Subject: Remote control humanoid robot, request for a design

Hello,

We sell toys under our own brand and have them made under contract. For next year's range we need a remote control humanoid robot for children of six and up, 100,000 a year. It is a middle-priced toy, so part count and assembly time matter. White and green comes first, with a black version later from the same tools.

It stands 35 cm tall and, with its arms down, must fit our standard window box, 310 mm wide inside. Please stay under 1.2 kg. It should travel at 0.2 m/s or more on hard floors and short carpet, turn on the spot, and be seen to stride without falling over. Both arms lift under power and stay up when the power goes off. One arm fires five suction darts, one at a time, and must come up to level within a second and a half. The other has a hand that the child can pose, like the head and visor. It talks, and its eyes light up.

Children will force the arms and push the robot along the floor. Neither may break it. A button on the robot must stop all movement.

It answers our existing 38 kHz infrared handset, which is not part of this job. It runs on one 3.7 V rechargeable lithium cell for 0.4 hours of play and charges from our 5 V USB Micro-B lead, in two hours if possible. The cell must be out of reach without a tool. The toy safety rules apply: no dart may carry more than 0.08 J, and its cup must stay on under a 90 N pull.

The factory is an ordinary contract toy maker. It moulds, decorates and assembles plastics in house, and buys stampings, castings, turned and formed metal, springs, rubber, textiles, electronics and packaging from local suppliers.

Could you send us a concept with your reasons?

Regards,
Product manager, toys

# The design

**What the child does to it**

1. **Load cases.** I plan for 1.0 kg, so 10 N on the floor. The worst loads come from the child: an arm forced against its drive, wheels pushed backwards through their gears, and the whole weight on one toe. The arm and wheel drives therefore need a slipping element as well as enough torque.

**Striding without falling**

2. **The boots roll and the legs only swing.** A true walk must carry the weight over one boot at each step. The boots' inner edges lie 15 mm from the robot's middle, so the body would sway more than that each way. With 28 mm steps, 0.2 m/s also means seven steps a second. Wheels hidden in the soles keep both boots on the floor.

3. **Each leg is a parallelogram.** Rigid legs would be cheaper but show no stride. A leg hinged only at the hip would tip a 132 mm boot by 14° and lift one end by 32 mm. The thigh shell is one bar, 59 mm between pivots, and a hidden acetal link is the other, so torso and boots stay parallel. A slot in the thigh stops the link at ±14°.

4. **A rocker makes the thighs swing oppositely.** The weight above the hips tries to spread the legs: about 0.7 kg × 9.81 × 59 mm = 405 N mm per radian. Two springs of 10 N/mm, 21 mm from the rocker's pivot, return 2 × 10 × 21² × (11/34)², over 900 N mm per radian.

5. **One motor in each boot.** Opposed boots turn the robot, and pulsing them in turn makes the stride. A worm and one spur pair give 24 × 2 = 48 to 1.
   - Speed: 7,000 / 48 = 146 rpm on 30 mm wheels, or 0.23 m/s with 3.7 V at the motors.
   - Torque: 1.6 mN m × 48 × 0.33 = 0.025 N m, so the two boots push with 3.4 N, a third of the weight.
   - The worm's lead angle is only 5.7°, so it will hardly turn backwards. The last gear is therefore sprung onto ramps, which should slip at 0.07 to 0.11 N m, above the motor's 0.045 N m peak.

**Arms that lift, hold and give way**

6. **The shoulder axis dips 30°.** A level axis would aim the launcher straight ahead. Its joint face would then stand on the dome's flank, 103 mm out, with a 28 mm upper arm outside it and the wider forearm centred below that, and the robot would be about 320 mm wide. With a slanted face the forearm hangs partly under the dome and the width is 299 mm. The price is aim: the launcher is level at 114° of lift but points about 41° outward, so the robot turns on its wheels to aim.

7. **Worm, two spur stages and a clutch.** A spur train alone could let the arm fall with the power off, and a servo costs more and still needs protection. The ratio is 24 × 3.5 × 3.8 = 319.
   - Needed: 0.145 kg × 9.81 × cos 30° × 0.06 m = 0.07 N m.
   - Given: 1.6 mN m × 319 × 0.30 = 0.15 N m at 130°/s.
   - The clutch's 30° ramps should slip at 0.15 to 0.23 N m, when the child forces the arm or it meets a stop.
   
   The arm's flange turns in the dome, so the shells carry the weight and the 3.5 mm shaft only turns the arm.

**Five darts, one motor**

8. **A single cam trips five sprung catches.** Five solenoids would each need a driver and room in the forearm. The barrels lie on a 10.5 mm radius, which puts them 12.3 mm apart for 11.6 mm cups. Four spur stages give 107 to 1 and 0.1 N m at the cam. A loaded catch rubs on dart and plate under the dart spring's 6.2 N, and its own spring adds 1.7 N. With friction of 0.3 that is 2 × 0.3 × 6.2 + 1.7 = 5.4 N, or about 0.03 N m at the lobe's 5.6 mm radius. A leaf switch counts the darts.

9. **The spring sets the dart's energy.** At 0.52 N/mm, released from 12 mm of squeeze to 2 mm, it gives ½ × 0.52 × (12² − 2²) = 36 mJ. The TPE cup is moulded over a collar and through a window in the PP shaft. Over about 130 mm² of bond, 90 N is 0.7 MPa.

**Skins, friction joints and power**

10. **ABS half shells with 1.8 mm walls.** At this volume every plastic piece is injection moulded. Head, torso, pelvis and arms part front and back; thighs and boots part left and right, so that their cross axles lie along the draw. Colour is in the plastic, so a black version needs no new tools. Only the silver pieces are painted. Lenses are tinted polycarbonate. Worms are acetal and run on PA6 wheels.

11. **O-rings hold the posed joints.** Neck, wrist and visor squeeze a 1.5 mm cord by 23 %. Detents would cost more moulded detail and hold only set positions.

12. **One cell, one main board.** A 600 mAh cell feeds three dual bridges for five identical motors, each limited to 1 A. The chest button tells the controller to stop all drives, and a slide switch cuts the battery line through a transistor. The charger gives 450 mA, which is under the 500 mA of a plain USB port and the 600 mA (1C) at which the cell is ordered to be charged. At 250 mA it would need at least 600 / 250 = 2.4 h.

13. **Leads pass close to the joints.** They enter the thigh 9.5 mm from the hip axis and so move only 2.3 mm at full swing. The launcher's six cores run outside the shoulder in a 3 mm cord. The left arm has a matching dummy.

**How the pieces are made**

- Shells, gearboxes and trim: two-plate moulds where possible, with slides for cross bores and undercuts.
- Gears, links and catches: acetal or PA6. Most spur gears are gated on a face or hub. The shoulder clutch gear is gated on a ramp's crest, and this gate must be trimmed flush.
- Output shafts, hip axle and link rod: cold-headed steel.
- Springs: coiled.
- Boards: FR4.
- Bought: motors, cell, speaker, switches, pins, O-rings and 73 tapping screws.

**Order of assembly, and service**

1. Press on the worms, then fill, grease and close the four gearboxes.
2. Lay drive, rollers and link in each inner boot half, close it, and close the thigh round the knee.
3. Build the head, hand and launcher, and close the forearms round the upper arms.
4. Fit boards, shoulder drives and head in the torso's front half.
5. Shut rocker and springs under their cap in the front pelvis, then hang the legs on one 6 mm axle.
6. Join the open torso, push on the arms, lay in the cords and plug in every lead.
7. Close torso and pelvis, then the shoulder domes.
8. Fit the cell and its door, test, and load the darts.

The cell comes out through a door with two captive screws. The shell screws give access to the drives and boards.

**Check against the brief**

- Height 35 cm: met, 348.5 mm.
- Box width 310 mm: met, about 299 mm with the arms down.
- Under 1.2 kg: met on an estimate of about 1.0 kg; to be weighed.
- 0.2 m/s: not shown. At rated load shunts, bridges and cell take about 0.5 V, which leaves about 0.17 m/s, and pulsing for the stride costs more. Hard floors should load the motors less; drag there, carpet and a nearly empty cell are to be tested, and the foot's ratio or motor changed if it is too slow.
- Turning and striding: both boots stay down, but the toe rollers must slide sideways in a turn; both to be tested.
- Arm level within 1.5 s: met, 114 / 130 = 0.9 s. The worm should hold it without power; to be tested.
- Forced arms and pushed wheels: clutch torques are estimates, to be tested. No clutch relieves an arm bent sideways; the strength of its shells and dome is still to be worked out.
- Five darts, 0.08 J: met, 0.036 J.
- Cup at 90 N: to be tested.
- Posable head, visor and hand: drawn; the O-rings' grip is to be tested, also when worn.
- Voice and lit eyes: speaker and boards are placed, but the boards' components aren't in the model yet.
- Stop button: met while the controller runs. If that hangs, only the slide switch stops the motors, so the button must also act on the bridges directly.
- Handset: the receiver looks forward only, so commands from behind are to be tested.
- 3.7 V cell: met.
- 0.4 h of play: 0.6 Ah / 1.5 A = 0.4 h on an estimated average current, with no margin, even for ageing; to be tested. Unless the current proves lower, cell and bay must grow.
- Two-hour charge: met on an estimate. Four fifths of the charge go in at 450 mA and the rest, as the current tapers off, at about 180 mA: 480 / 450 + 120 / 180 = 1.7 h. Charging time and heat in the closed torso, at main board and cell, are to be tested.
- Cell behind a tool: met.
- Other toy safety rules: not checked yet; due before tooling.
- Two colours from the same tools: met.
- Cost: not costed. There are about 270 pieces, 73 of them screws; assembly time is to be worked out too, and pieces merged where it is too long.

Plain moulded bearings bring some looseness: the arms may sag and the torso nod by about 2° each. The left thumb then passes the thigh by only about 1.5 mm. That stays open until the tolerances are added up; if the two can touch, the thumb must be slimmer.

design.py (build123d, millimetres) builds the pieces and their assembly, and ends with product, the parts list, where each made piece names the folder of its shop programs. Its other words: bodies: what moves as one, the first standing still; joins: how the copies of a body hold; joints: a tree, each at 0 in the pose drawn; stops: copies that meet at the end of a range; loops: pins that close a linkage; couples: gears, screws, belts and cables; followers: pushed along until they touch; rolls: how it runs on the floor; springs: their two ends; cables: drawn only; order: each copy with the way it comes from, and how far; show: about six seconds of the product at work; along: threaded on before the wire is fixed; bends: pressed aside as the other moves; yearly: how many are made in a year; spec: the ratings, loads, sizes and flows of such a product; drives: what moves each axis; tools: tool points with their payload. Part 1 of 5:

FILE: design.py
"""President: a 35 cm infrared humanoid toy robot with a dart launcher. x is its left, y its back, z up."""

import math
from bisect import bisect
from functools import cache
from itertools import accumulate

from build123d import *


def twin(points):
    """A symmetric outline from its right half."""
    return [*points, *((-p[0], *p[1:]) for p in points[::-1] if p[0])]


# ---------------------------------------------------------------- moulding
WALL, CASE_WALL = 1.8, 1.5
DRAFT, PIN_DRAFT, SHUT_OFF = 1.0, 0.8, 4  # the last on edges along which the mould's halves shut on each other
LEAN = END_LEAN = math.tan(math.radians(1.5))  # draft of lofted skins at the rim and at their ends
SKIRT = 1.0  # how far a loft reaches past its parting
ARCH_STEPS = 14
REACH = 50  # ribs and bosses run this far, until they meet the wall
FRONT, SIDE, TOP = Plane.XZ, Plane.YZ, Plane.XY  # partings; their normals point forward, to the left and up
SCREW, SMALL_SCREW = 2.6, 2.3  # pan-head tapping screws
SPIGOT, SCREW_FLOOR = 1.2, 1.6  # a boss enters the socket of its mate, whose floor carries the screw's head
NICK = (0.8, 0.45)  # width and depth of the fine grooves in the skin
TRIM_PEG, PRESS, GLUE_PLAY = 3.0, 0.06, 0.1
LEAD_IN = 0.4  # chamfer of spigots, shaft ends and the holes that take them
CORNER, CASE_CORNER, RIB_ROOT = WALL / 2, CASE_WALL / 2, WALL / 3  # radii of inside corners
FEATHER, BLUNT = 50, 0.4  # an edge sharper than this angle gets this radius
FLOAT = 0.4  # extra play of the pegs and spigots that don't locate their piece
GATE_WELL, GATE_FLAT = 0.6, 0.4  # room for a gate's vestige at a face that runs, in a groove or notch and on a flat

# ---------------------------------------------------------------- skeleton
EAR_Z = 312
SHOULDER = (91, 263)  # x and z of the middle of the dome's slanted face
SHOULDER_TILT = 30  # the arm turns square to that face
ELBOW = (106, 16, 244.5)  # top of the forearm, arm hanging
ARM_SPLAY = 5
ARM_POSE = {1: 11, -1: 26}
ARM_LIFT = 125  # the launcher lies level at 114
LEG_X, THIGH_X = 52, 49  # partings of boot and thigh
HIP_Y, HIP_Z, THIGH_LENGTH = 7, 170, 59
STRIDE, LEG_SWING = 12.5, 14
KNEE_Z = HIP_Z - THIGH_LENGTH * math.cos(math.radians(STRIDE))  # above the floor
HIP_PLANE = FRONT.offset(-HIP_Y)

# ---------------------------------------------------------------- head
# z, half width, front, back, fullness
HEAD = [(290.6, 22, 33, 20, 2.3), (296, 25.5, 34.5, 24, 2.3), (304, 27.5, 34.5, 27, 2.3), (316, 28.3, 32, 29.5, 2.3), (328, 26.3, 26.5, 27, 2.3),
        (336, 21.3, 20, 21, 2.2), (341.5, 14, 12.5, 13, 2.1), (344.2, 6, 5.4, 5.4, 2)]
FACE = twin([(5.2, 304), (5.8, 301), (18.5, 303.8, 2), (22.6, 316, 8), (22.6, 326, 3), (16.5, 331, 8), (6.2, 334.3), (5.9, 330.6)])
LENS_RIM = twin([(0, 300), (19.4, 302.1, 3), (27, 312, 8), (27, 327.5, 3), (17.1, 332.6, 8), (5.2, 335.6), (4.6, 332.8)])
FACE_FRAME, FRAME_HEIGHT = twin([(17.5, 292), (21, 303, 2), (24.8, 315.6, 8), (24.6, 327.2, 3), (17.6, 333.2, 8), (5, 337.2)]), 0.6  # bezel and jaw
CHIN_TAB = twin([(7.6, 291.6), (6.2, 306)])
BROW_TAB = twin([(6.8, 329), (6.8, 341.3)])
EAR_BOSS = [(0, 18), (14.5, 18), (14, 27.5), (12.3, 30.6, 1), (0, 31)]
EAR_HOLE, PRONG = 6.2, 3.8
VISOR = [(8, 33), (17, 32.6, 20), (29.5, 23.5, 16), (36.5, 9.5, 30)]  # radius and x of its outer face
VISOR_WALL = 1.5
VISOR_FROM, VISOR_SPAN, VISOR_DROP = 41, 114, 75  # its front edge before the crown, how far round it goes, how far it comes down
VISOR_NOTCH, VISOR_NOTCH_AT = twin([(15, 0), (21, 7.5), (21.2, 16)]), 27
VISOR_LINE = [(29.95, 21), (32.5, 21.3), (32.5, 19.2)]  # section of its two panel lines
VISOR_HUB = [(4.4, 31.2), (10.6, 31.2), (10.4, 36.6, 0.8), (8.1, 36.6), (7.82, 35.9), (7.78, 33.4), (4.4, 33.4)]
EAR_CAP = [(0, 35.4), (7.65, 35.4), (7.55, 37.5, 1), (4.9, 38.5, 0.5), (4.3, 37.9), (3.6, 38.6, 1), (0, 38.9)]
EAR_SPIGOT, EAR_RING = (13.3, 33.6), 34.65  # its O-ring is squeezed 23 % in the visor's hub
EAR_LEAD_IN = (0.7, 20, 0.2)  # length, angle and edge radius of the cone over which the ring goes on
HEAD_SCREWS = [((-13.5, 298), 10), ((13.5, 298), 10), ((0, 337.3), 0)]  # place, and height of the joint between the bosses
NECK_Z, NECK_TURN = 289.6, 30
# radius and depth of the swivel of neck and wrist: journal, flange, seat of the O-ring, lip
SWIVEL = [(5, -2), (9, -2), (9, 2.4), (11.5, 2.55), (11.5, 5.35), (7.8, 5.5), (7.8, 7.8), (8.3, 8), (8.3, 8.9), (5, 9.1)]
SWIVEL_BORE, SWIVEL_RING, SWIVEL_SEAT = 12.4, 6.8, 17.9  # the O-ring is squeezed 23 %
EYE_Z, LENS_BACK, EYE_MASK_AT, EYE_BOARD_AT = 316, 12.6, 16, 10.3
RECEIVER_Z, RECEIVER_WINDOW = 311.4, (4.5, 3.6)  # the infrared receiver looks out through mask and lens
EYE_SCREWS = [(-11.5, 309.5), (11.5, 309.5)]
EYE_POSTS = [(-9, 324.5), (9, 324.5), (0, 306.8)]
EYE_SLOT = [(2.5, 317, 0.6), (12, 318.5, 0.6), (12, 322.5, 0.6), (2.5, 321, 0.6)]

# ---------------------------------------------------------------- torso
CHEST = [(192, 33.5, 30, 28, 2.2), (200, 33.6, 30.5, 28.5, 2.2), (207, 34.3, 31, 29, 2.2), (213, 37.5, 31, 30, 2.1), (220, 44, 31.5, 32, 2.1), (228, 51, 32.5, 34, 2.3), (238, 55.5, 35, 36, 2.5),
         (252, 57, 38, 37, 2.6), (268, 56, 38.5, 36.5, 2.6), (279, 51.5, 34, 34, 2.4), (286, 44, 26, 29, 2.3), (NECK_Z, 36, 19, 24, 2.3)]
BREAST = {213: (31.5, 2.05), 220: (33.2, 1.95), 228: (36, 2), 238: (40, 2.05), 252: (43.6, 2.15), 268: (41.5, 2.3)}  # front and fullness where it swells round the sunken panel
KEEL, KEEL_HEIGHT = twin([(5.8, 205), (7, 231)]), 0.4
WAIST_INSET = 2.0
COLLAR_Z = 274
SHOULDER_COLLAR = [(0, 28), (14, 28), (25, 42, 30), (29.8, 58.9, 2), (0, 59.6)]
SHOULDER_NECK = [(22, 58.2), (25, 58.2), (25, 62.75), (27, 62.9), (27, 64.3), (22, 64.6)]
SHOULDER_BORE = 46.5
FLANK_TOP = 243.2
FLANK = {1: twin([(0, 207.2), (6.5, 207.2, 1), (14.5, 213.3, 1), (15.5, 220.8, 4), (32, 227.3, 20), (41.5, 234, 15), (49, FLANK_TOP, 3), (66, FLANK_TOP), (66, 185)]),
         -1: twin([(0, 207.2), (22, 207.2, 3), (33, 223, 15), (49, FLANK_TOP, 3), (66, FLANK_TOP), (66, 185)])}
WAIST_TOP = twin([(0, 226), (20.5, 226, 2), (27, 232.5, 6), (36, 237, 6), (45, 247.5, 3), (66, 247.5), (66, 185)])
PANEL = twin([(7, 229.5, 1), (10, 241.5, 2), (16.3, 249, 9), (16.3, 259, 9), (13.2, 267.3, 2), (27, 277, 20), (37.5, 288, 3), (37, 300), (28.8, 300), (28.8, 290, 2), (21, 287, 6), (14, 282.3, 12), (0, 280, 30)])
PANEL_HEIGHT = 2.6
RECESS, RECESS_TILT, RECESS_BEVEL = twin([*PANEL[:5], (19.5, 271.7, 1), (17.8, 273.8, 1), (8, 275, 3)]), 8.5, 15
PANEL_PEGS = [((0, 235.5), 30.5, 0), ((-18, 276.5), 30, FLOAT), ((18, 276.5), 30, FLOAT)]  # place, tip and extra play: the lowest one locates the panel
BUTTON_Z, BUTTON_D = 253.5, 21
BUTTON_PLAY, BUTTON_TRAVEL = 0.3, 0.3  # before it meets the switch, and the switch's own stroke
BUTTON_SEAT, BUTTON_BOARD_AT = 33.8, 24.4
DIMPLES = [(36.5, 279, 5.6), (32.2, 275, 5), (28, 271.7, 4.4)]
FERRULE, FERRULE_DIP = (41.7, 219.8), 42
TORSO_SCREWS = [((0, 214), 10), ((-15, 226), 10), ((15, 226), 10), ((-40.5, 281), 6), ((40.5, 281), 6)]
BACKPACK = twin([(36.5, 286, 4), (36.5, 236, 6), (19, 219.5, 6)])
BACKPACK_Y = 40
CELL, CELL_Z, BAY = (47.5, 20, 8), 271, (51.5, 22, 9)  # 802045 pouch cell over its protection board; the bay leaves room to swell
CELL_X = -1.5  # its leads turn down into the well at the free end of the bay
CELL_PAD, CELL_SOCKET, CELL_SOCKET_X = (30, 14, 1.5), (8.5, 11.8, 16.5), 10.5  # VH 3.96, three poles
CELL_WELL, CELL_WELL_DEPTH = (4, CELL_Z - 8, 25, CELL_Z + 8, 2), 9  # under the cell, for its plug and the slack of its lead
WELL_FLOOR = BACKPACK_Y - BAY[2] - CELL_WELL_DEPTH
CELL_PLUG_Y = WELL_FLOOR + 2
DOOR, DOOR_SCREWS = 1.6, [(-31, CELL_Z), (31, CELL_Z)]
CAPTIVE_SCREW, DOOR_CLIP = (12, 5), (1.5, 4, 0.4)  # length and thread; a DIN 6799 size 1.5 on its neck keeps it in the door: groove, outside, thickness
USB = (2.5, 7.5)  # shell of a USB Micro-B socket
SPEAKER, SPEAKER_Z = (29, 4.4), 243
SWITCH_AT, SOCKET_AT, EAR_PITCH, SWITCH_TRAVEL = (24, 245), (-24, 245), 15, 3
BOARD, BOARD_CORNER, BOARD_HOLE = 1.2, 2, 2.5
MAIN_BOARD, MAIN_BOARD_Z, MAIN_BOARD_AT = (64, 46), 257, 18.6
MAIN_HOLES = [(x, y) for x in (-25, 25) for y in (-18, 18)]
BUTTON_BOARD, BUTTON_HOLES = (43, 14), [(-18, 0), (18, 0)]
EYE_BOARD, EYE_HOLES = (32, 22), [(u, v - EYE_Z) for u, v in EYE_SCREWS]
LAMP_BOARD, LAMP_HOLES, LAMP_Z, LAMP_TURN = (43, 29.4), [(-17.5, 0), (17.5, 0)], -103, 102
VOLTS, PLUG_PITCH, LEAD_D, CORE_D = 3.7, 2, 0.9, 0.7  # leads, and the six cores of the launcher's cord
CELL_PITCH, CELL_LEAD_D = 3.96, 1.5  # 20 AWG
MOTOR_LIMIT = 1.0  # amperes at which each bridge chops
# middle and turn of each socket on the main board
PLUGS = {"cell": (-14.5, 17.5, 0), "switch": (-28.5, 10.5, 90), "socket": (25.5, 11.2, 90), "speaker": (0, -18.7, 0), "left shoulder": (-15, -18.7, 0), "left foot": (-7.5, -18.7, 0), "right foot": (7.5, -18.7, 0),
         "right shoulder": (15, -18.7, 0), "launcher": (24.5, -0.5, 90), "eyes": (0, 18.5, 0), "button": (16.5, 18.5, 0)}
PITCHES = {"cell": CELL_PITCH, "socket": 2.5, "switch": 1.5, "speaker": 1.25}  # each of these has a series of its own, so only motors' plugs fit each other's sockets
EYE_PLUG, BUTTON_PADS, LAMP_PADS = (0, 7), [(-12.5, 3.5), (-12.5, 0), (-12.5, -3.5)], [(-1.7, -18), (1.7, -18)]

# ---------------------------------------------------------------- pelvis
HIPS = [(150, 11, 16, 10, 2.2), (152.5, 22, 23, 17, 2.4), (157, 30.5, 27.5, 23, 2.8), (163, 32.2, 30, 26, 3), (176, 32.3, 33, 28, 3.2), (195, 32.4, 34, 28, 3.2)]
BELT = [(188.8, 41.5, 40, 33, 2.5, 2.5), (194, 41, 40.5, 33, 2.5), (199.5, 40, 40.5, 32.5, 2.5)]
WAISTBAND = [(194, 37.6, 39.5, 29.5, 2.5), (200, 37.3, 39.5, 29.5, 2.5), (206, 36.8, 39, 29, 2.5)]
CODPIECE = [(150.7, 10, 18, 0, 2.6), (153, 20.5, 27, 0, 3), (158, 29, 34, 0, 3), (170, 38, 39.5, 0, 3), (186, 40, 42, 0, 3), (200.2, 40, 42.3, 0, 3)]
CODPIECE_SIDES = twin([(15, 138), (21, 156), (30, 186), (32, 218)])
FACET_POINT, FACET_TILT = (169.5, 39.3), (19.5, 25)  # z and height where its two facets meet in a V; how far they turn sideways and down
BADGE = [(0, 183.5, 7), (14.5, 205, 4), (-14.5, 205, 4)]
PELVIS_SCREWS = [((-20, 198.3), 13), ((20, 198.3), 13), ((0, 157.5), 11)]
HIP_AXLE, HIP_HEAD, HIP_PAD = 6, (9, 1.8), 15.6  # one axle through both thighs; its head and clip lie on pads under the plates
HIP_CLIP, HIP_GRIP = (5, 11, 0.7), THIGH_X + HIP_PAD + 0.2  # DIN 6799 size 5: groove, outside, thickness
LINK_OFFSET, LINK_X = (-13, -6), (-8.8, -5)  # the parallel link, from hip and knee, and from the thigh's parting
LINK_ROD, LINK_COLLAR, LINK_WIDTH, LINK_PIN, LINK_SPINE = 6, 9, 10, 3, (2.4, 2.5)
PIVOT_PLAY, KNEE_PLAY = 0.1, 0.2  # in the three steel pivots of a leg and in its moulded one, all greased; rod and axle sit tight in the pelvis, so the torso can nod by about 2 degrees
LINK_ROD_LENGTH = 2 * (THIGH_X + LINK_X[1] - 1.7)
LEAD_Z = 160.5  # where the leads pass into the thigh
ROCKER_Z, ROCKER_ARM, ROCKER_SPRING_X, ROCKER_SPRING_SEAT = 181, 34, 21, 16  # one spring before and one behind its left arm
ROCKER_PIVOT, ROCKER_TIP, ROCKER_FIN = 3.6, 3.7, (2.2, 4.5)
CAP_FACE, CAP_SCREWS, CAP_AXLE_X = 6, [((-14, 188), -5), ((14, 188), -5)], 14  # the cap over rocker and hip axle
CAP = [(-17.5, 165, 2), (17.5, 165, 2), (26.3, 176, 3), (26.3, 186, 3), (17.5, 191.4, 2), (-17.5, 191.4, 3)]

# ---------------------------------------------------------------- arm
# fan of sections from the torso round to the slanted face: upper point, lower point, half depth
DOME = [(60.2, 302, 60.2, 244.5, 28.5), (63, 307.5, 61.8, 239.8, 33), (71, 311, 65.3, 236.6, 35.7), (85, 311, 69.5, 236, 36.7), (97, 305.5, 73, 237.3, 35),
        (102.3, 296, 76.3, 240, 31.5), (103, 287.5, 78.6, 242.6, 26.5), (101.5, 281.2, 80.5, 244.8, 21.5)]
PAD = [(279, 73, 93, 31, 31, 2.4), (286, 70.5, 96, 35.5, 35.5, 2.5), (295, 70, 97.5, 34.5, 34.5, 2.6), (304, 70, 97, 29.5, 29.5, 2.5), (312, 72, 93, 19, 19, 2.3), (316.5, 77, 87, 6.5, 6.5, 2)]
DOME_SCREWS = [((74, 302), 4), ((90, 294), 12), ((69.5, 245.2), 3)]
DOME_BORE = [(0, 58), (25.5, 58), (25.5, 59.1), (25.1, 59.5), (25.1, 62.3), (26, 63.2), (0, 63.2)]  # radius and x; its chamfers clear the roots of the torso's groove
DOME_BEAD = (26.6, 59.15)  # radius and face of the bead that fills that groove, so the dome can't rock
ARM_HUB = [(0, -5.5), (20.2, -4.3), (20.2, -2.8), (18.2, -2.7), (18.2, 0.3), (13.3, 8.5), (0, 9)]  # radius, and distance from the slanted face
ARM_HOLE, ARM_PARTING = 36.8, 0.02
ARM_LUG, ARM_STOP = (13, 18, 4), (-6.8, -5)  # radii and thickness of the lug on the hub; the faces of the ribs that stop it
ARM_LAND, ARM_SADDLE = -2.3, (-18.5, -4.65)  # the hub's flange runs greased between the dome's wall and a rib under it (edge and face), which hold the arm off the thigh
# sections of the upper arm: outer point, inner point, y, half depth
UPPER_ARM = [(102.9, 270.6, 90.3, 248.8, 0, 12.6), (110.5, 266.5, 91.8, 247, 2.5, 13.2), (116.5, 260, 92.3, 245.9, 8, 13.8), (119.7, 252.5, 92.3, 244.8, 13.3, 14.2), (120.1, 246.2, 91.9, 243.7, 16, 14.2)]
UPPER_ARM_ROOM = [(100.3, 269, 91, 252.5, 0, 10), (108.8, 265, 95, 250.5, 2.5, 10.2), (114.2, 258.7, 96.8, 248.5, 8, 9.8), (116.5, 251.6, 98, 246.4, 13.3, 9.4), (114.3, 244.2, 98.1, 242.8, 16, 8.1)]
ARM_SPIGOT = [(0, 2), (10.3, 2), (10.3, -2.1), (12.3, -2.25), (12.3, -3.8), (10.3, -3.95), (10.3, -16), (0, -16.4)]
CUFF_BORE = 2 * ARM_SPIGOT[1][0]  # the forearm's halves are screwed shut on the spigot
FOREARM = [(0, 0.8), (15.5, -0.1), (17, -2.2), (21.5, -5.5, 4), (24.3, -11.6), (26.8, -12.4, 1), (32, -33, 60), (32.8, -58, 60)]
FOREARM_END = {1: [(31, -73.7, 2), (0, -77)], -1: [(30.3, -80.3, 2), (27.1, -81.8, CORNER), (26.7, -100, 1), (0, -100.7)]}
SIDE_BOSS = [(0, 24), (12.3, 24), (11.3, 37.2, 2), (7.6, 37.8), (7.3, 38.8), (0, 39.1)]
SIDE_BOSS_Z = -46
FOREARM_SCREWS = {1: [((0, -9.8), 2), ((-24, -62), 0), ((24, -62), 0)], -1: [((0, -9.8), 2), ((-27.5, -46), 0), ((27.5, -46), 0), ((-20.3, -92.8), 0), ((20.3, -92.8), 0)]}
ZIGZAG = [(-11.5, -13), (-13.5, -31.5), (8.5, -41), (7.5, -70)]
POD = [(-33.5, -21, 0.8), (-34, -33), (-36.8, -33.5, 0.8), (-38, -52, 6), (-35.3, -62.5), (-33.6, -85), (-26, -96), (-20, -96), (-20, -21)]  # y and z
POD_PLAN = twin([(6.8, -19), (7, -33), (9, -33.3), (9.3, -54), (6.5, -62), (8, -66), (8, -84), (4, -98)])
POD_LENS, POD_SEAT = twin([(4.6, -64.5, 0.6), (5, -79, 2), (2, -86, 0.6)]), 32.2
POD_KNOB, KNOB_SCOOP = [(0, 8), (4.6, 8), (4.5, 14.5, 1.2), (0, 15)], (10.5, SIDE_BOSS_Z - 6.6, 21.5, SIDE_BOSS_Z + 4.6, 5.2)
CORD_D = 3
# places and directions of the cords, from the waist round the back of each forearm
CORD = {1: [("torso", (56, 3, 203), (0.6, 0.2, -0.8)), ("left arm", (70.5, 12, 185), (0.35, 0.7, -0.6)), ("left arm", (86, 37, 169), (0.8, 0.55, -0.35)), ("left arm", (116, 44, 161), (1, 0, 0))],
        -1: [("torso", (-57, 7, 202), (-0.45, 0.3, -0.85)), ("right arm", (-74, 16, 181), (-0.85, 0.5, -0.1)), ("right arm", (-89, 26, 185), (-0.85, 0.5, 0.1)), ("right arm", (-119, 30, 175), (-0.85, -0.3, -0.45))]}

# ---------------------------------------------------------------- hand
WRIST_Z, PALM_TOP = -73.7, -87
WRIST_RING = [(0, -85.1), (29.6, -85.1, 2), (29.9, -73.8), (31.3, -73.8, 0.5), (32.8, -78.3), (33.35, -78.4), (33.7, -80, 5), (32.5, -86.9, 3.5), (0, -86.9)]
PALM = [(-23, -87), (12, -87, 1), (17.5, -93, 3), (17.5, -111, 2), (10, -113), (0, -114, 1.5), (-2, -109), (-7, -102, 4), (-14.5, -97.8), (-23, -97, 3)]
PALM_HALF, PALM_SCREWS = 19, [((-6.5, -94.4), 0), ((9.5, -94.5), 0)]
PALM_PANELS = {0.5: [(-12.8, -88.6), (1, -88.6), (5, -105), (0.8, -110.5), (-1, -107.7), (-5.8, -100.7, 3), (-10.4, -97.9), (-13.7, -94.3, 1)],
               1.3: [(-2.8, -88.4), (11, -88.4, 1), (14.3, -95, 12), (14.2, -107), (2.8, -105), (0.2, -94, 20)]}  # by their heights
KNUCKLE, THUMB_PIVOT, FINGER_PEG = (5, -106), (-18, -93.5), (3.5, -122)
FINGER = [(0.5, -101.5, 4), (9.5, -101.5, 4), (10.5, -113.5), (14.5, -116, 1), (12, -124.5), (10.8, -125), (5.5, -133, 1), (-4.5, -138.8, 1), (-5.5, -137.6), (-13, -138, 1), (-13.5, -137),
          (-22, -134.8, 1.5), (-22.5, -130.3, 1), (-13.5, -129.7), (-12.5, -130.5), (-8.5, -126.5, 1), (-7, -126.3), (-2.5, -120, 2), (0.8, -114)]
FINGER_POCKETS = [[(2.2, -110.5, 0.6), (8.6, -110.5, 0.6), (9, -114.5), (12, -117, 0.6), (11.3, -119.3, 0.6), (1.8, -117, 0.6)],
                  [(-2, -124.5, 0.6), (6.5, -128, 0.6), (4, -131.8), (-4.5, -136.2), (-13, -135.8), (-19.5, -133.6, 0.4), (-19.5, -132, 0.4), (-11.5, -132.2), (-7.3, -128)]]
FINGER_WIDTH = FINGER_PITCH = 8.4
FINGER_CREASES = [((-6, -121.5), (8.5, -134.2)), ((-12.2, -128), (-8.4, -140))]
THUMB = [(-23.4, -90.6, 0.5), (-14, -89.5, 4), (-15.5, -100, 1), (-20.5, -109), (-17, -117, 1.5), (-19, -122.5, 1), (-26, -124.5, 1.5), (-30.5, -117.5, 1), (-31.3, -111, 1.5), (-27.5, -107)]
THUMB_POCKET = [(-22.5, -99, 0.6), (-17.5, -100, 0.6), (-22.4, -109), (-18.9, -117, 0.6), (-20.3, -121, 0.6), (-25.3, -122.4, 0.6), (-28.8, -117, 0.6), (-29.4, -111.6, 0.6), (-26, -108)]
THUMB_WIDTH = 14
FINGER_BACK, THUMB_BACK = 2 * FINGER_PITCH, THUMB_WIDTH + WALL + 0.45 - PALM_HALF
KNUCKLE_PIN, KNUCKLE_GLAND = 3, (4.6, 1.4)  # an O-ring in the gland grips the pin

# ---------------------------------------------------------------- launcher, in the right forearm
BARRELS, BARREL_RING, BARREL_PHASE = 5, 10.5, -60
BARREL_D, BARREL_BORE, CHAMBER, TAIL_HOLE = 7.3, 4.3, 5.1, 3.3
BREECH_Z, PUSHER_Z, CHAMBER_Z, BARREL_END = -84, -94, -104, -126
PUSHER_THICK = 1.5
CATCH_Z, CATCH_THICK, CATCH_END = -82.15, 1.6, 14.6
CATCH_EARS = (12.6, 3.9)  # where they begin, and how far they stand out; they stop the catch in its track
CATCH_OFFSET, CATCH_THROW = 0.7, 1.2  # it lies 0.55 deep in the dart's groove, so the cam lifts it 0.65 clear
CAM_BASE, CAM_TIP, CATCH_NOSE = 4.25, 1, 4.4
CAM_LOBE = CATCH_NOSE + CATCH_THROW
CAM_GATE, PUSHER_GATE = (2.6, 2), 1.6  # radius and width of the groove in which the cam's gate runs, and width of the notch for the pusher's
LEAF_TURN, LEAF_PEG, LEAF_Y = BARREL_PHASE + 126, (14.5, 3.8), 4.8
LAUNCHER_FLOOR, LAUNCHER_TOP = -80.3, -55.5
LAUNCHER_CASE = (22.5, 19.5, 12)  # half length, half width, corner
LAUNCHER_SIDE_PIN = BARREL_PHASE + 252  # bearing of the second gear pin
LAUNCHER_SCREWS = [BARREL_PHASE + a for a in (36, 180, 324)]  # between the barrels
DART_TAIL = [(0, -77.3), (0.45, -77.3), (1.5, -79.4), (1.5, -80.45), (0.9, -80.5), (0.9, -82.7), (1.5, -83), (1.5, PUSHER_Z), (2, PUSHER_Z - 0.02)]
# The cup is moulded onto the shaft: it bonds to 130 mm2 of it, and is keyed behind a collar and through a window, for well over the 90 N of the pull test for toys
DART_Z = -137  # the middle of its cup's sleeve, from which head and cup are measured
DART_HEAD, DART_WINDOW = [(2, -1), (2.5, -1.1), (2.5, -2.3), (2, -2.8), (2, -5, 1.2), (0, -5)], (-0.7, 0.2, 0.7, 2.4, 0.5)
DART_CUP = [(0, 4), (3.5, 4, 0.4), (3.7, -7.5, 2), (5.8, -11.4), (5.7, -12.2), (4.8, -12.2), (2, -8.5, 2), (0, -8)]
MUZZLE = [(22.3, -96.8), (24.8, -96.8), (24.8, -98.1), (23.9, -98.1, 0.4), (23.8, -102), (22.5, -114, 2), (17, -114), (17, -112.5), (21, -112.5, CASE_CORNER), (22.2, -102)]

# ---------------------------------------------------------------- leg (x from the parting, y and z as standing)
# z, front, back, outer, inner, fullness in front and behind, skew
THIGH = [(117, -27, 30, 24, 25, 2.6), (122, -30, 31, 26, 27, 2.6), (136, -27.5, 31, 24, 27.5, 2.6), (152, -22, 30, 20, 27.5, 2.6), (170, -15.5, 28, 15.5, 26, 2.6),
         (180, -10, 24, 12, 24, 2.5), (185.5, -2, 17, 8, 22, 2.4), (187.3, 2, 12, 5, 20, 2.3)]
THIGH_FLAT, THIGH_LEDGE = 16, 149.5  # the inner side steps in beside the pelvis
KNEE_BOSS = [(0, 15.3), (13.2, 15.3), (13, 24.5), (9.5, 29, 0.8), (0, 29.2)]
THIGH_SCREWS = [((HIP_Y, HIP_Z - THIGH_LENGTH), 0), ((20, 160), 0)]
PLATE = [(-4, 183, 8), (20, 179, 8), (9, 128.5, 9), (-19.5, 135, 9)]
PLATE_TOP, PLATE_SLOPE = (28.9, 135), 12.5
PLATE_SCREW, PLATE_PEG = (-5, 141), (6.5, 160)
SHIN = [(18, -14, 44, 23, 21, 2.4, 2.6), (30, -16.5, 50, 27.5, 25.5, 2.4, 2.7), (42, -17.5, 57, 32, 30, 2.4, 3), (56, -18, 57, 33.5, 30.5, 2.3, 3.1), (70, -19, 51, 31.5, 30, 2.3, 3), (86, -24, 38, 24.5, 28, 2.3, 2.7),
        (96, -28.5, 30, 22.5, 27.5, 2.4, 2.7), (102.5, -31, 28, 23.5, 28.5, 2.5, 2.7), (108.6, -27.5, 26, 21, 26, 2.5, 2.7)]
FOOT = [(3, -69, 56, 39.5, 35.5, 2.6, 3.2, 0.16), (8, -71.5, 57, 40.5, 37, 2.6, 3.2, 0.18), (18, -72.5, 57, 39, 35.5, 2.5, 3.1, 0.24), (30, -69, 55, 34, 31, 2.4, 2.9, 0.3),
        (39.5, -59, 50, 27.5, 25, 2.3, 2.7, 0.3), (46, -46, 44, 20, 18.5, 2.2, 2.4, 0.25), (51, -28, 30, 11, 11, 2.2, 2.2, 0.1)]
SOLE = [(1.8, -66.5, 59, 39.5, 35.5, 2.5, 3.8, 0.04), (4, -68, 60, 40.5, 36.8, 2.5, 3.8, 0.04), (6.3, -68.5, 59.5, 40, 36.5, 2.5, 3.8, 0.04)]
INSTEP_INSET, UPPER_INSET = 2.7, 1.2
TOE_EDGE = [(-54, 56), (-49, 42, 10), (-45, 35.5, 20), (-41.5, 25.3, 2), (-27.5, 21.3, 8), (-12.5, 6.5)]
UPPER_EDGE = [(64, 26), (42, 26, 4), (19, 22), (-3, 20.5, 4), (-14.5, 23, 3), (-18, 31.5, 10), (-24, 37.3, 5), (-32.5, 39.6, 1.5), (-30.5, 45.5, 6), (-31.5, 56)]
UPPER_PEGS, UPPER_PEG_TIPS = [(-30, 29), (39, 13)], {1: (29.5, 22.5), -1: (26.5, 19.5)}
TOE_GROOVES = [(9.5, 25.5, 37.5), (21.5, 23, 35)]
ANKLE, ANKLE_OUT, ANKLE_RECESS = (19, 36), {1: 42, -1: 36.5}, 11
ANKLE_LIP, ANKLE_NICK_TILT = (21.5, 24.4, 0.8), 15  # radii and height of the lip round the boss
INSTEP_BARREL = (-22, 53.3)
TONGUE = (-20.5, 24, 121.2, 14.5)  # front, back, top at the parting, half width; it stands in the thigh
BOOT_SCREWS = [((-62, 12), 11), (INSTEP_BARREL, 0), ((44, 60), 8)]
LINK_POST = (HIP_Y + LINK_OFFSET[0], KNEE_Z + LINK_OFFSET[1])
AXLE, WHEEL_D, WHEEL_WIDTH, WHEEL_X, TYRE = (28, 15), 30, 6, 10.6, 2
ROLLER, ROLLER_D, ROLLER_WIDTH = (-56, 4.5), 9, 8

# ---------------------------------------------------------------- gearing
MODULE, BACKLASH, SHIFT = 0.5, 0.1, 0.3
WORM_D, WORM_WHEEL, WORM_SPAN = 5, 24, (2, 12)
PINION, WHEEL, CLUTCH_GEAR = 10, 35, 38  # shoulder 24 x 3.5 x 3.8 = 319
FOOT_PINION, AXLE_GEAR = 15, 30  # foot 24 x 2 = 48
MOTOR_PINION, PINION_GAP = 14, 1.8  # launcher 2.5 x 3.5 x 3.5 x 3.5 = 107
GEAR_PIN, GEAR_BORE, HEX, JOURNAL = 2, 2.2, 3, 3.5  # each output shaft is round between its hexagon ends, and these steps stop what is pressed on
SPLINES, SPLINE_ROOT, SPLINE_TIP, SPLINE_WIDTH = 4, 2.8, 4.2, 1.6
DOG_TOP, SLEEVE_FLANGE = 6.3, 15.3  # the clutch spring lies between them
BUSH_Z, SLEEVE_SEAT = 6.55, 11.3  # the steps of the shoulder shaft
RAMPS, RAMP_ANGLE, RAMP_RADII = 8, 30, (4.7, 6.2)
AXLE_STEP, AXLE_GEAR_FACES, WHEEL_FLOOR = 6.45, (-5.8, -2.05), 1.5
MOTOR_SHAFT, MOTOR_TAGS = 9.5, (4.5, 10.5, -23)  # the tags stand out of one flat of the end cap
CASE_HALF, COLLAR_FOOT = 9.1, 3.35
WORM_CENTRES = (WORM_D + WORM_WHEEL * MODULE) / 2
SHOULDER_BOX_AT, SHOULDER_BOX_WIDTH, SHOULDER_PEGS = -38, 15, (-20, -40)
FOOT_PEGS = [(-24, 7.5), (-41, -4)]
MOUNT_PEG = 5


# ---------------------------------------------------------------- modelling helpers
# A pair of half shells parts on a plane; u and v lie in it, and side 1 is the half that its normal points to.
def flat(plane, side, level=0.0):
    """The parting plane, moved by level toward that side and facing it."""
    return Plane(plane.origin + plane.z_dir * side * level, plane.x_dir, plane.z_dir * side)


def spot(plane, u, v, h=0.0):
    return plane.from_local_coords((u, v, h))


def keep(shape, plane, side, level=0.0):
    kept = shape.split(flat(plane, side, level), Keep.TOP)
    return Compound([s for piece in (kept if isinstance(kept, list) else [kept]) if piece for s in piece.solids()])


def join(*shapes):
    return Compound(shapes[0].fuse(*shapes[1:]).solids()) if len(shapes) > 1 else shapes[0]


def less(shape, *tools):
    return Compound(shape.cut(*tools).solids())


def both(shape, tool):
    return Compound([s for found in shape.intersect(tool) for s in found.solids()])


def creases(shape):
    """Its edges, each with the angle of the material there: under 180 degrees at an outside corner, over 180 at an inside one."""
    met, angles = {}, {}
    for face in shape.faces():
        for edge in face.edges():
            if edge in met:
                first, second = met[edge].normal_at(edge @ 0.5), face.normal_at(edge @ 0.5)
                angles[edge] = 180 + math.copysign(first.get_angle(second), first.cross(second).dot(edge % 0.5))
            met[edge] = face
    return angles


def inside_corners(shape, longer=24):
    return ShapeList(edge for edge, angle in creases(shape).items() if angle > 235 and edge.length > longer)


def feather_edges(shape):
    return ShapeList(edge for edge, angle in creases(shape).items() if angle < FEATHER)


def even(rows, count):
    """Rows at even steps, on curves that pass through the given ones without overshoot."""
    steps = [max(math.dist(a[:2], b[:2]), math.dist(a[2:4], b[2:4]), abs(a[4] - b[4])) for a, b in zip(rows, rows[1:])]
    rates = [[(q - p) / h for p, q in zip(a, b)] for a, b, h in zip(rows, rows[1:], steps)]
    slopes = [rates[0], *([2 * p * q / (p + q) if p * q > 0 else 0 for p, q in zip(a, b)] for a, b in zip(rates, rates[1:])), rates[-1]]
    out = []
    for i in range(count):
        s, k = i * sum(steps) / (count - 1), 0
        while k < len(steps) - 1 and s > steps[k]:
            s, k = s - steps[k], k + 1
        t, h = s / steps[k], steps[k]
        out.append([(1 + 2 * t) * (1 - t) ** 2 * a + t * (1 - t) ** 2 * h * p + t * t * (3 - 2 * t) * b + t * t * (t - 1) * h * q for a, b, p, q in zip(rows[k], rows[k + 1], slopes[k], slopes[k + 1])])
    return out


def arch(u0, v0, u1, v1, high, n0, n1, skew=0.0, lift=0.0):
    """Points of a half section from one rim point to the other. n: 2 is an ellipse, 4 nearly square; skew moves the crown toward the first point; lift raises the rim."""
    a, b = Vector(u0, v0, lift - SKIRT), Vector(u1, v1, lift - SKIRT)
    reach, fine = (b - a).length / 2, []
    for k in range(241):
        t = math.pi * k / 240
        power = 2 / (n0 + (n1 - n0) * (1 - math.cos(t)) / 2)
        across = math.copysign(abs(math.cos(t)) ** power, math.cos(t))
        rise = (high + SKIRT) * (1 + skew * across) * math.sin(t) ** power if 0 < k < 240 else 0
        fine.append((a + b) / 2 - (b - a) / 2 * (1 - LEAN * rise / reach) * across + Vector(0, 0, rise))
    run = [0, *accumulate((q - p).length for p, q in zip(fine, fine[1:]))]
    marks = [(bisect(run, s := run[-1] * k / ARCH_STEPS) - 1, s) for k in range(1, ARCH_STEPS)]
    return [a, *(fine[i] + (fine[i + 1] - fine[i]) * ((s - run[i]) / (run[i + 1] - run[i])) for i, s in marks), b]


def hull(rows, plane, side, inset=0.0, ends=(None, None), count=16):
    """Half of a flowing body, lofted through rows (u0, v0, u1, v1, height, n0, n1, skew, lift): the two rim points of each section, and how high and full it is.
    inset moves the skin inward; ends gives how far each end moves in, if not by the inset (less than 0 leaves a room open)."""
    rows = even(rows, count)
    grid = [arch(*row) for row in rows]
    middles = [Vector((r[0] + r[2]) / 2, (r[1] + r[3]) / 2, r[8]) for r in rows]
    wires = []
    for i, points in enumerate(grid):
        before, after = max(i - 1, 0), min(i + 1, count - 1)
        across = (points[-1] - points[0]).normalized()
        along = across.cross(Vector(0, 0, 1))
        along *= math.copysign(1, along.dot(middles[after] - middles[before]))
        moved = []
        for j, p in enumerate(points):
            tangent = points[j + 1] - points[j - 1] if 0 < j < ARCH_STEPS else Vector(0, 0, 1)
            normal = tangent.cross(grid[after][j] - grid[before][j]).normalized()
            normal *= math.copysign(1, normal.dot(p - middles[i] + Vector(0, 0, SKIRT)))
            q = p - normal * inset
            if i in (0, count - 1):
                inward, shift = along * (1 if i == 0 else -1), ends[i > 0]
                q += inward * ((inset if shift is None else shift) - (q - p).dot(inward))
            moved.append(q + along * END_LEAN * (q.Z - rows[i][8]) * (1 - 2 * i / (count - 1)))
        step = sum((q - p).length for p, q in zip(moved, moved[1:])) / ARCH_STEPS
        for j in (0, -1):
            moved[j] = Vector(moved[j].X, moved[j].Y, points[j].Z)
        slant = along * END_LEAN * (1 - 2 * i / (count - 1))
        ways = [(across * LEAN + (Vector(0, 0, 1) + slant) * way) * step for way in (1, -1)]
        world = lambda p: spot(plane, p.X, p.Y, p.Z * side)
        curve = Edge.make_spline([world(p) for p in moved], [world(w) - plane.origin for w in ways], parameters=list(range(ARCH_STEPS + 1)), scale=False)
        wires.append(Wire([curve, Edge.make_line(world(moved[-1]), world(moved[0]))]))
    return Solid.make_loft(wires)


def upright(rows, side):
    """Rows (v, u0, u1, height on side 1, height on side -1, n0, n1, skew) of a body that stands along v."""
    return [(u0, v, u1, v, up if side > 0 else down, n[0], n[:2][-1], sum(n[2:]), 0) for v, u0, u1, up, down, *n in rows]


def centred(rows, side):
    """Rows (v, half width, height on side 1, height on side -1, n) of a symmetric body."""
    return upright([(v, -w, w, *rest) for v, w, *rest in rows], side)


def grown(points, by):
    """A polygon (u, v, corner radius) with its sides moved outward."""
    turn = math.copysign(1, sum(a[0] * b[1] - a[1] * b[0] for a, b in zip(points, [*points[1:], points[0]])))
    out = []
    for a, p, b in zip([points[-1], *points], points, [*points[1:], points[0]]):
        e, f = Vector(p[0] - a[0], p[1] - a[1]).normalized(), Vector(b[0] - p[0], b[1] - p[1]).normalized()
        move = Vector(e.Y + f.Y, -e.X - f.X) * (turn * by / (1 + e.dot(f)))
        radius = max(p[2] + by * math.copysign(1, turn * e.cross(f).Z), 0.3) if len(p) > 2 and p[2] else 0
        out.append((p[0] + move.X, p[1] + move.Y, radius))
    return out


def contour(points, place):
    """The wire of a polygon (u, v, corner radius); place turns u and v into a point."""
    corners = []
    for a, p, b in zip([points[-1], *points], points, [*points[1:], points[0]]):
        c = Vector(p[0], p[1])
        if len(p) < 3 or not p[2]:
            corners.append([c])
            continue
        e, f = Vector(a[0], a[1]) - c, Vector(b[0], b[1]) - c
        half = math.radians(e.get_angle(f)) / 2
        cut = min(p[2] / math.tan(half), 0.48 * e.length, 0.48 * f.length)
        radius = cut * math.tan(half)
        e, f = e.normalized(), f.normalized()
        corners.append([c + e * cut, c + (e + f).normalized() * (radius / math.sin(half) - radius), c + f * cut])
    corners = [[place(p.X, p.Y) for p in corner] for corner in corners]
    edges = []
    for corner, following in zip(corners, [*corners[1:], corners[0]]):
        edges += [Edge.make_three_point_arc(*corner)] if len(corner) > 1 else []
        edges.append(Edge.make_line(corner[-1], following[0]))
    return Wire(edges)


def prism(points, plane, h0, h1, draft=DRAFT):
    """A polygon at height h0, extruded to h1; it narrows by the draft on the way (widens, if that is negative)."""
    low = contour(points, lambda u, v: spot(plane, u, v, h0))
    if not draft:
        return Solid.extrude(Face(low), plane.z_dir * (h1 - h0))
    high = contour(grown(points, -abs(h1 - h0) * math.tan(math.radians(draft))), lambda u, v: spot(plane, u, v, h1))
    return Solid.make_loft([low, high], ruled=True)


def peg(plane, at, h0, h1, d, draft=DRAFT):
    """A round pin of diameter d at height h0, which narrows by the draft toward h1."""
    base = Plane(spot(plane, *at, h0), plane.x_dir.rotate(Axis((0, 0, 0), plane.z_dir), 37), plane.z_dir * math.copysign(1, h1 - h0))
    if not draft:
        return Solid.make_cylinder(d / 2, abs(h1 - h0), base)
    return Solid.make_cone(d / 2, d / 2 - abs(h1 - h0) * math.tan(math.radians(draft)), abs(h1 - h0), base)


def turned(profile, origin=(0, 0, 0), axis=(0, 0, 1), start=(1, 0, 0), angle=360):
    """A profile (radius, height, corner radius) revolved about an axis; it begins toward start."""
    origin, axis, start = Vector(origin), Vector(axis).normalized(), Vector(start).normalized()
    return Solid.revolve(Face(contour(profile, lambda r, h: origin + start * r + axis * h)), angle, Axis(origin, axis))


def sunk(profile, inset):
    """A profile that begins and ends on its axis, with its skin moved inward."""
    if not inset:
        return profile
    whole = [*profile[1:-1], *((-p[0], *p[1:]) for p in profile[-2:0:-1])]
    moved = grown(whole, -inset)[: len(profile) - 2]
    way = math.copysign(inset, profile[-1][1] - profile[0][1])
    return [(0, profile[0][1] + way), *moved, (0, profile[-1][1] - way)]


def box_line(u0, v0, u1, v1, r=0):
    return [(u0, v0, r), (u1, v0, r), (u1, v1, r), (u0, v1, r)]


def flipped(points, way=-1):
    return [(way * p[0], *p[1:]) for p in points]


def polar(r, angle):
    return r * math.cos(math.radians(angle)), r * math.sin(math.radians(angle))


def trim(shape, plane, side, inset):
    """A skin ends on its parting; a room reaches a little past it."""
    return keep(shape, plane, side, -0.5 if inset else 0)


def lofted(rows, plane, side, inset, **how):
    return trim(hull(rows, plane, side, inset, **how), plane, side, inset)


def lathed(profile, origin, axis, plane, side, inset=0.0):
    """Half of a turned body whose axis lies in the parting."""
    return trim(turned(sunk(profile, inset), origin, axis, plane.z_dir * -side), plane, side, inset)


def rod(a, b, d, start=None):
    a, b = Vector(a), Vector(b)
    return Solid.make_cylinder(d / 2, (b - a).length, Plane(a, start, b - a) if start else Plane(a, z_dir=b - a))


def block(x0, y0, z0, x1, y1, z1):
    return Solid.make_box(abs(x1 - x0), abs(y1 - y0), abs(z1 - z0), Plane((min(x0, x1), min(y0, y1), min(z0, z1))))


def rib(outline, plane, side, tip=0.0):
    """A rib with this outline at its tip, which thickens toward the wall."""
    return prism(outline, plane, side * tip, side * REACH, -PIN_DRAFT)


def boss(plane, at, side, tip, d, bore, depth=REACH):
    """A tube from the wall to its tip, cored down to the wall or as deep as a pin can be."""
    return less(peg(plane, at, side * tip, side * REACH, d, -PIN_DRAFT), peg(plane, at, side * (tip - 0.1), side * (tip + depth), bore, PIN_DRAFT))


def screw_boss(plane, at, side, tip, d=SMALL_SCREW):
    return boss(plane, at, side, tip, 2 * d, 0.8 * d, 6.5 * d)


def lead_in(plane, at, mouth, way, d):
    """The chamfer of a hole that runs from its mouth that way along the normal."""
    return peg(plane, at, mouth, mouth + way * (LEAD_IN + 0.2), d + 2 * LEAD_IN, 45)


def spigot_chamfer(plane, at, tip, d):
    return turned([(d / 2 - LEAD_IN - 0.1, tip - 0.1), (d / 2 + 0.3, tip - 0.1), (d / 2 + 0.3, tip + LEAD_IN + 0.3)], spot(plane, *at), plane.z_dir, plane.x_dir + plane.y_dir)


def pillars(screws, plane, side, d=SCREW):
    """Bosses that join two halves: side 1 takes the thread, side -1 has a socket for it and carries the screw's head."""
    if side > 0:
        return [less(screw_boss(plane, at, 1, level - SPIGOT, d), spigot_chamfer(plane, at, level - SPIGOT, 2 * d)) for at, level in screws]
    return [less(peg(plane, at, level, -REACH, 2 * d + 2.4, -PIN_DRAFT), peg(plane, at, level - SPIGOT, level + 1, 2 * d + 0.2, 0)) for at, level in screws]


def wells(screws, plane, side, d=SCREW, play=0.2):
    """Counterbores for the screws' heads."""
    profile = lambda level: [(0, level - SPIGOT + 0.2), ((d + play) / 2, level - SPIGOT + 0.2), ((d + play) / 2, level - SPIGOT - SCREW_FLOOR), (d + 0.05, level - SPIGOT - SCREW_FLOOR),
                             (d + 0.05 + (REACH + level) * math.tan(math.radians(PIN_DRAFT)), -REACH), (0, -REACH)]
    return [turned(profile(level), spot(plane, *at), plane.z_dir, plane.x_dir + plane.y_dir) for at, level in screws] if side < 0 else []


def pillar_holes(screws, plane, side, depth, play=0.25):
    """Holes in a wall that the pillars pass, depth from the parting."""
    size = lambda level: (2 * SCREW + 2.4 * (side < 0)) + 2 * (depth - side * level) * math.tan(math.radians(PIN_DRAFT)) + play
    return [peg(plane, at, side * 2, side * REACH, size(level), 0) for at, level in screws]


def seat(plane, at, h, way):
    """Where a screw lies whose head bears at height h and whose tip points that way along the normal."""
    return Plane(spot(plane, *at, h), plane.x_dir, plane.z_dir * -way).location


def seats(screws, plane):
    return [seat(plane, at, level - SPIGOT - SCREW_FLOOR, 1) for at, level in screws]


def hollow(skin, room, plane, side, inside):
    """A half shell: the skin less its room, in which the ribs and bosses are left standing."""
    stubs = [stub for feature in inside if (stub := keep(feature, plane, -side)).solids()]
    return join(less(skin, less(room, *inside)), *stubs)


def mirrored(shape):
    with BuildPart() as part:
        add(shape)
        mirror(about=Plane.YZ, mode=Mode.REPLACE)
    return part.part


def swung(axis, angle):
    return Pos(axis.position) * Location((0, 0, 0), axis.direction, angle) * Pos(-axis.position)


def swivel(z, way, side, neck=2):
    """Half of the swivel of neck or wrist, which reaches from z that way."""
    return keep(turned([(r, -neck if depth < 0 else depth) for r, depth in SWIVEL], (0, 0, z), (0, 0, way), (0, side, 0)), FRONT, side)


def swivel_rib(z, way, side, half_width):
    """The rib in which its O-ring rubs."""
    return less(rib(box_line(-half_width, z + way * 5.75, half_width, z + way * 7.75), FRONT, side), rod((0, 0, z), (0, 0, z + way * 12), SWIVEL_SEAT, (0, side, 0)))


# ---------------------------------------------------------------- head
@cache
def skull(side, inset=0.0):
    return lofted(centred(HEAD, side), FRONT, side, inset)


@cache
def head_skin(side, inset=0.0):
    return join(skull(side, inset), *(lathed(EAR_BOSS, (0, 0, EAR_Z), (x, 0, 0), FRONT, side, inset) for x in (1, -1)))


def head_holes(side):
    return [prism(FACE, FRONT, 9, 40, -DRAFT)] if side > 0 else wells(HEAD_SCREWS, FRONT, side)

def head_notches(side):
    return [rod((0, 0, NECK_Z - 11), (0, 0, NECK_Z + 4), SWIVEL_BORE, (0, side, 0)),
            *(prism(box_line(x * 27, EAR_Z - EAR_HOLE / 2, x * 33, EAR_Z + EAR_HOLE / 2), FRONT, -side, side * 2.1) for x in (1, -1))]


@cache
def make_head_front():
    with BuildPart() as part:
        add(hollow(head_skin(1), head_skin(1, WALL), FRONT, 1, pillars(HEAD_SCREWS, FRONT, 1)))
        add([less(both(skull(1, -1.6), prism(tab, FRONT, 8, 40)), skull(1, WALL / 2)) for tab in (CHIN_TAB, BROW_TAB)])
        add(less(both(skull(1, -FRAME_HEIGHT), prism(FACE_FRAME, FRONT, 8, 40)), skull(1, WALL / 3)))
        add(swivel(NECK_Z, -1, 1))
        add(head_holes(1) + head_notches(1), mode=Mode.SUBTRACT)
        fillet(feather_edges(part.part).filter_by_position(Axis.Y, -40, -LENS_BACK), BLUNT)  # round the face
    return part.part


@cache
def make_head_back():
    posts = [peg(FRONT, at, EYE_BOARD_AT, -REACH, 2.4, -PIN_DRAFT) for at in EYE_POSTS]
    with BuildPart() as part:
        add(hollow(head_skin(-1), head_skin(-1, WALL), FRONT, -1, pillars(HEAD_SCREWS, FRONT, -1) + posts))
        add(swivel(NECK_Z, -1, -1))
        add(prism([(-2, 9), (2, 9), (2, 16, 1.95), (-2, 16, 1.95)], TOP, NECK_Z - 5.2, NECK_Z - 2.8, 0))  # meets the stops in the torso
        add(prism(box_line(-4, EAR_Z + 8, 4, EAR_Z + 10.2, 0.5), FRONT, -27.6, -35.6))  # the raised visor rests on it
        add(both(prism(box_line(-0.9, EAR_Z, 0.9, EAR_Z + 9), FRONT, -28.3, -35.4), prism([(28, EAR_Z + 0.5), (36.5, EAR_Z + 9), (28, EAR_Z + 9)], SIDE, -2, 2, 0)))  # its gusset
        add(head_holes(-1) + head_notches(-1), mode=Mode.SUBTRACT)
    return part.part


@cache
def make_face_lens():
    with BuildPart() as part:
        add(both(skull(1, WALL + 0.1), prism(LENS_RIM, FRONT, LENS_BACK, 40, PIN_DRAFT)))
        add(both(skull(1, 0.9), prism(grown(FACE, -0.05), FRONT, LENS_BACK, 40, PIN_DRAFT)))
        add(less(skull(1, WALL + 1.4), *(screw_boss(FRONT, at, 1, EYE_MASK_AT) for at in EYE_SCREWS)), mode=Mode.SUBTRACT)
    return part.part


@cache
def make_eye_mask():
    face, (w, h) = EYE_MASK_AT - CASE_WALL, RECEIVER_WINDOW
    with BuildPart() as part:
        add(prism(box_line(-15, EYE_Z - 10, 15, EYE_Z + 9.5, 4), FRONT, face, EYE_MASK_AT))
        add([peg(FRONT, at, face, EYE_BOARD_AT + BOARD, 4.6) for at in EYE_SCREWS])
        add([peg(FRONT, (x, EYE_Z + 8), face, EYE_BOARD_AT + BOARD, 2) for x in (-9, 9)])
        add([prism(outline, FRONT, face, EYE_MASK_AT, 0) for outline in (EYE_SLOT, flipped(EYE_SLOT), box_line(-w, RECEIVER_Z - h, w, RECEIVER_Z + h, 1))], mode=Mode.SUBTRACT)
        add([peg(FRONT, at, 5, 20, SMALL_SCREW + 0.2, 0) for at in EYE_SCREWS], mode=Mode.SUBTRACT)
    return part.part


def visor_body(inset, start, angle):
    half = [(r, x, *corner) for r, x, *corner in VISOR]
    outline = [*half, *((r, -x, *corner) for r, x, *corner in half[::-1])]
    if inset:
        outline = grown(outline, -inset)
        outline = [(1, outline[0][1]), *outline[1:-1], (1, outline[-1][1])]
    y, z = polar(1, 90 + start)
    return turned(outline, (0, 0, EAR_Z), (-1, 0, 0), (0, y, z), angle)


def visor_notch():
    y, z = polar(1, 90 + VISOR_NOTCH_AT)
    return prism(VISOR_NOTCH, Plane((0, 0, EAR_Z), (-1, 0, 0), (0, y, z)), 20, 39, 0)


@cache
def make_visor():
    with BuildPart() as part:
        add(visor_body(0, VISOR_FROM, VISOR_SPAN))
        add([visor_body(VISOR_WALL, VISOR_FROM + 10, VISOR_SPAN + 20), visor_notch()], mode=Mode.SUBTRACT)
        add([turned(VISOR_LINE, (0, 0, EAR_Z), (x, 0, 0), (0, 0, -1)) for x in (1, -1)], mode=Mode.SUBTRACT)
        between = prism(box_line(-31.8, -12, 31.8, 12), TOP, EAR_Z - 11, EAR_Z + 11, PIN_DRAFT)
        add([less(turned(VISOR_HUB, (0, 0, EAR_Z), (x, 0, 0), (0, 0, -1)), between) for x in (1, -1)])
    return part.part


@cache
def make_ear_cap():
    """A lens-like cap on two barbed prongs; its axis is x."""
    prong = [(35, 1.95), (35, 3), (29.05, 3), (29.05, 3.65), (28.2, 3.65), (26.2, 2.9), (26.2, 1.95)]
    r, end, (length, angle, edge) = EAR_SPIGOT[0] / 2, EAR_SPIGOT[1], EAR_LEAD_IN
    spigot = [(0, end), (r - length * math.tan(math.radians(angle)), end, edge), (r, end + length, edge), (r, EAR_CAP[0][1]), EAR_CAP[0]]
    with BuildPart() as part:
        add([turned(profile, axis=(1, 0, 0), start=(0, 0, 1)) for profile in (EAR_CAP, spigot)])
        for way in (1, -1):
            add(prism([(x, way * z) for x, z in prong], FRONT, -PRONG / 2, PRONG / 2, 0))
        rim, back = EAR_CAP[1]
        split(bisect_by=Plane((back, 0, GATE_FLAT - rim), z_dir=(-math.tan(math.radians(DRAFT)), 0, 1)))  # the gate's flat, underneath in the visor's hub
    return part.part


# ---------------------------------------------------------------- torso
@cache
def chest(side, inset=0.0, swollen=True):
    rows = [(z, w, BREAST[z][0], back, BREAST[z][1]) if swollen and side > 0 and z in BREAST else (z, w, front, back, n) for z, w, front, back, n in CHEST]
    return lofted(centred(rows, side), FRONT, side, inset, ends=(-inset / 4, None), count=20)


def breast(inset):
    """The front of the chest, with its keel and the bevelled recess of the panel."""
    keel = [both(chest(1, -KEEL_HEIGHT), prism(KEEL, FRONT, 20, 45))] * (not inset)
    recess = prism(grown(RECESS, inset - 0.9), FRONT, 28, 44, -RECESS_BEVEL).rotate(Axis(spot(FRONT, 0, RECESS[0][1], 33), (1, 0, 0)), RECESS_TILT)
    return less(join(chest(1, inset), *keel), less(recess, chest(1, inset, swollen=False)))


def collars(side, inset):
    return [lathed(SHOULDER_COLLAR, (0, 0, COLLAR_Z), (x, 0, 0), FRONT, side, inset) for x in (1, -1)]


def backpack(inset):
    pack = prism(grown(BACKPACK, -inset), FRONT, -12, inset - BACKPACK_Y, 2)
    return pack.fillet(CORNER, pack.faces().sort_by(Axis.Y)[-1].edges()) if inset == WALL else pack


@cache
def torso_skin(side, inset=0.0):
    if side > 0:
        return join(breast(inset), *collars(1, inset))
    return join(chest(-1, inset), *collars(-1, inset), backpack(inset))


def arm_frame(hand, along=0.0):
    """Its z is the arm's axis, pointing out; its x points up the dome's slanted face."""
    out, down = polar(1, SHOULDER_TILT)
    axis = Vector(hand * out, 0, -down)
    return Plane(Vector(hand * SHOULDER[0], 0, SHOULDER[1]) + axis * along, (hand * down, 0, out), axis)


def ears(at):
    return [(at[0], at[1] + way * EAR_PITCH / 2) for way in (1, -1)]


def on_chest(places, z):
    return [(u, v + z) for u, v in places]


def torso_inside(side):
    mounts = [spot(arm_frame(hand, SHOULDER_BOX_AT), x, 0) for hand in (1, -1) for x in SHOULDER_PEGS]
    features = pillars(TORSO_SCREWS, FRONT, side) + [swivel_rib(NECK_Z, -1, side, 13)]
    features += [boss(FRONT, (p.X, p.Z), side, SHOULDER_BOX_WIDTH + 0.05, MOUNT_PEG + 2.8, MOUNT_PEG + 0.2) for p in mounts]
    if side > 0:
        features += [screw_boss(FRONT, at, 1, MAIN_BOARD_AT) for at in on_chest(MAIN_HOLES, MAIN_BOARD_Z)]
        features += [screw_boss(FRONT, at, 1, BUTTON_BOARD_AT + BOARD) for at in on_chest(BUTTON_HOLES, BUTTON_Z)]
        return features + [peg(FRONT, (0, BUTTON_Z), BUTTON_SEAT, REACH, BUTTON_D + 3.6, -DRAFT)]
    inner = BACKPACK_Y - WALL
    features += [rib(box_line(x * 9, NECK_Z - 7, x * 10.5, NECK_Z - 0.5), FRONT, -1, 9) for x in (1, -1)]  # stops of the neck
    features += [rib(grown(box_line(-BAY[0] / 2, CELL_Z - BAY[1] / 2, BAY[0] / 2, CELL_Z + BAY[1] / 2, 1), CASE_WALL), FRONT, -1, BACKPACK_Y - BAY[2] - CASE_WALL)]
    features += [rib(grown(box_line(*CELL_WELL), CASE_WALL - 0.2), FRONT, -1, WELL_FLOOR - CASE_WALL)]
    (u, v), r = DOOR_SCREWS[1], SMALL_SCREW + 0.1
    features += [rib(flipped(box_line(u - r, v - r, BACKPACK[0][0] + 1, v + r, 2), x), FRONT, -1, BACKPACK_Y - CAPTIVE_SCREW[0] - 1) for x in (1, -1)]
    features += [boss(FRONT, (0, SPEAKER_Z), -1, inner - 3.5, SPEAKER[0] + 2.6, SPEAKER[0] + 0.2)]
    return features + [screw_boss(FRONT, at, -1, inner - 6) for at in ears(SWITCH_AT) + ears(SOCKET_AT)]


def torso_openings(side):
    flanks = prism(FLANK[side], FRONT, -side * 2, side * 45, -PIN_DRAFT)
    if side < 0:
        return [flanks]
    return [flanks, peg(FRONT, (0, BUTTON_Z), 30, 45, BUTTON_D + 0.4, -PIN_DRAFT), *(peg(FRONT, at, 26, 45, TRIM_PEG, 0) for at, *_ in PANEL_PEGS)]
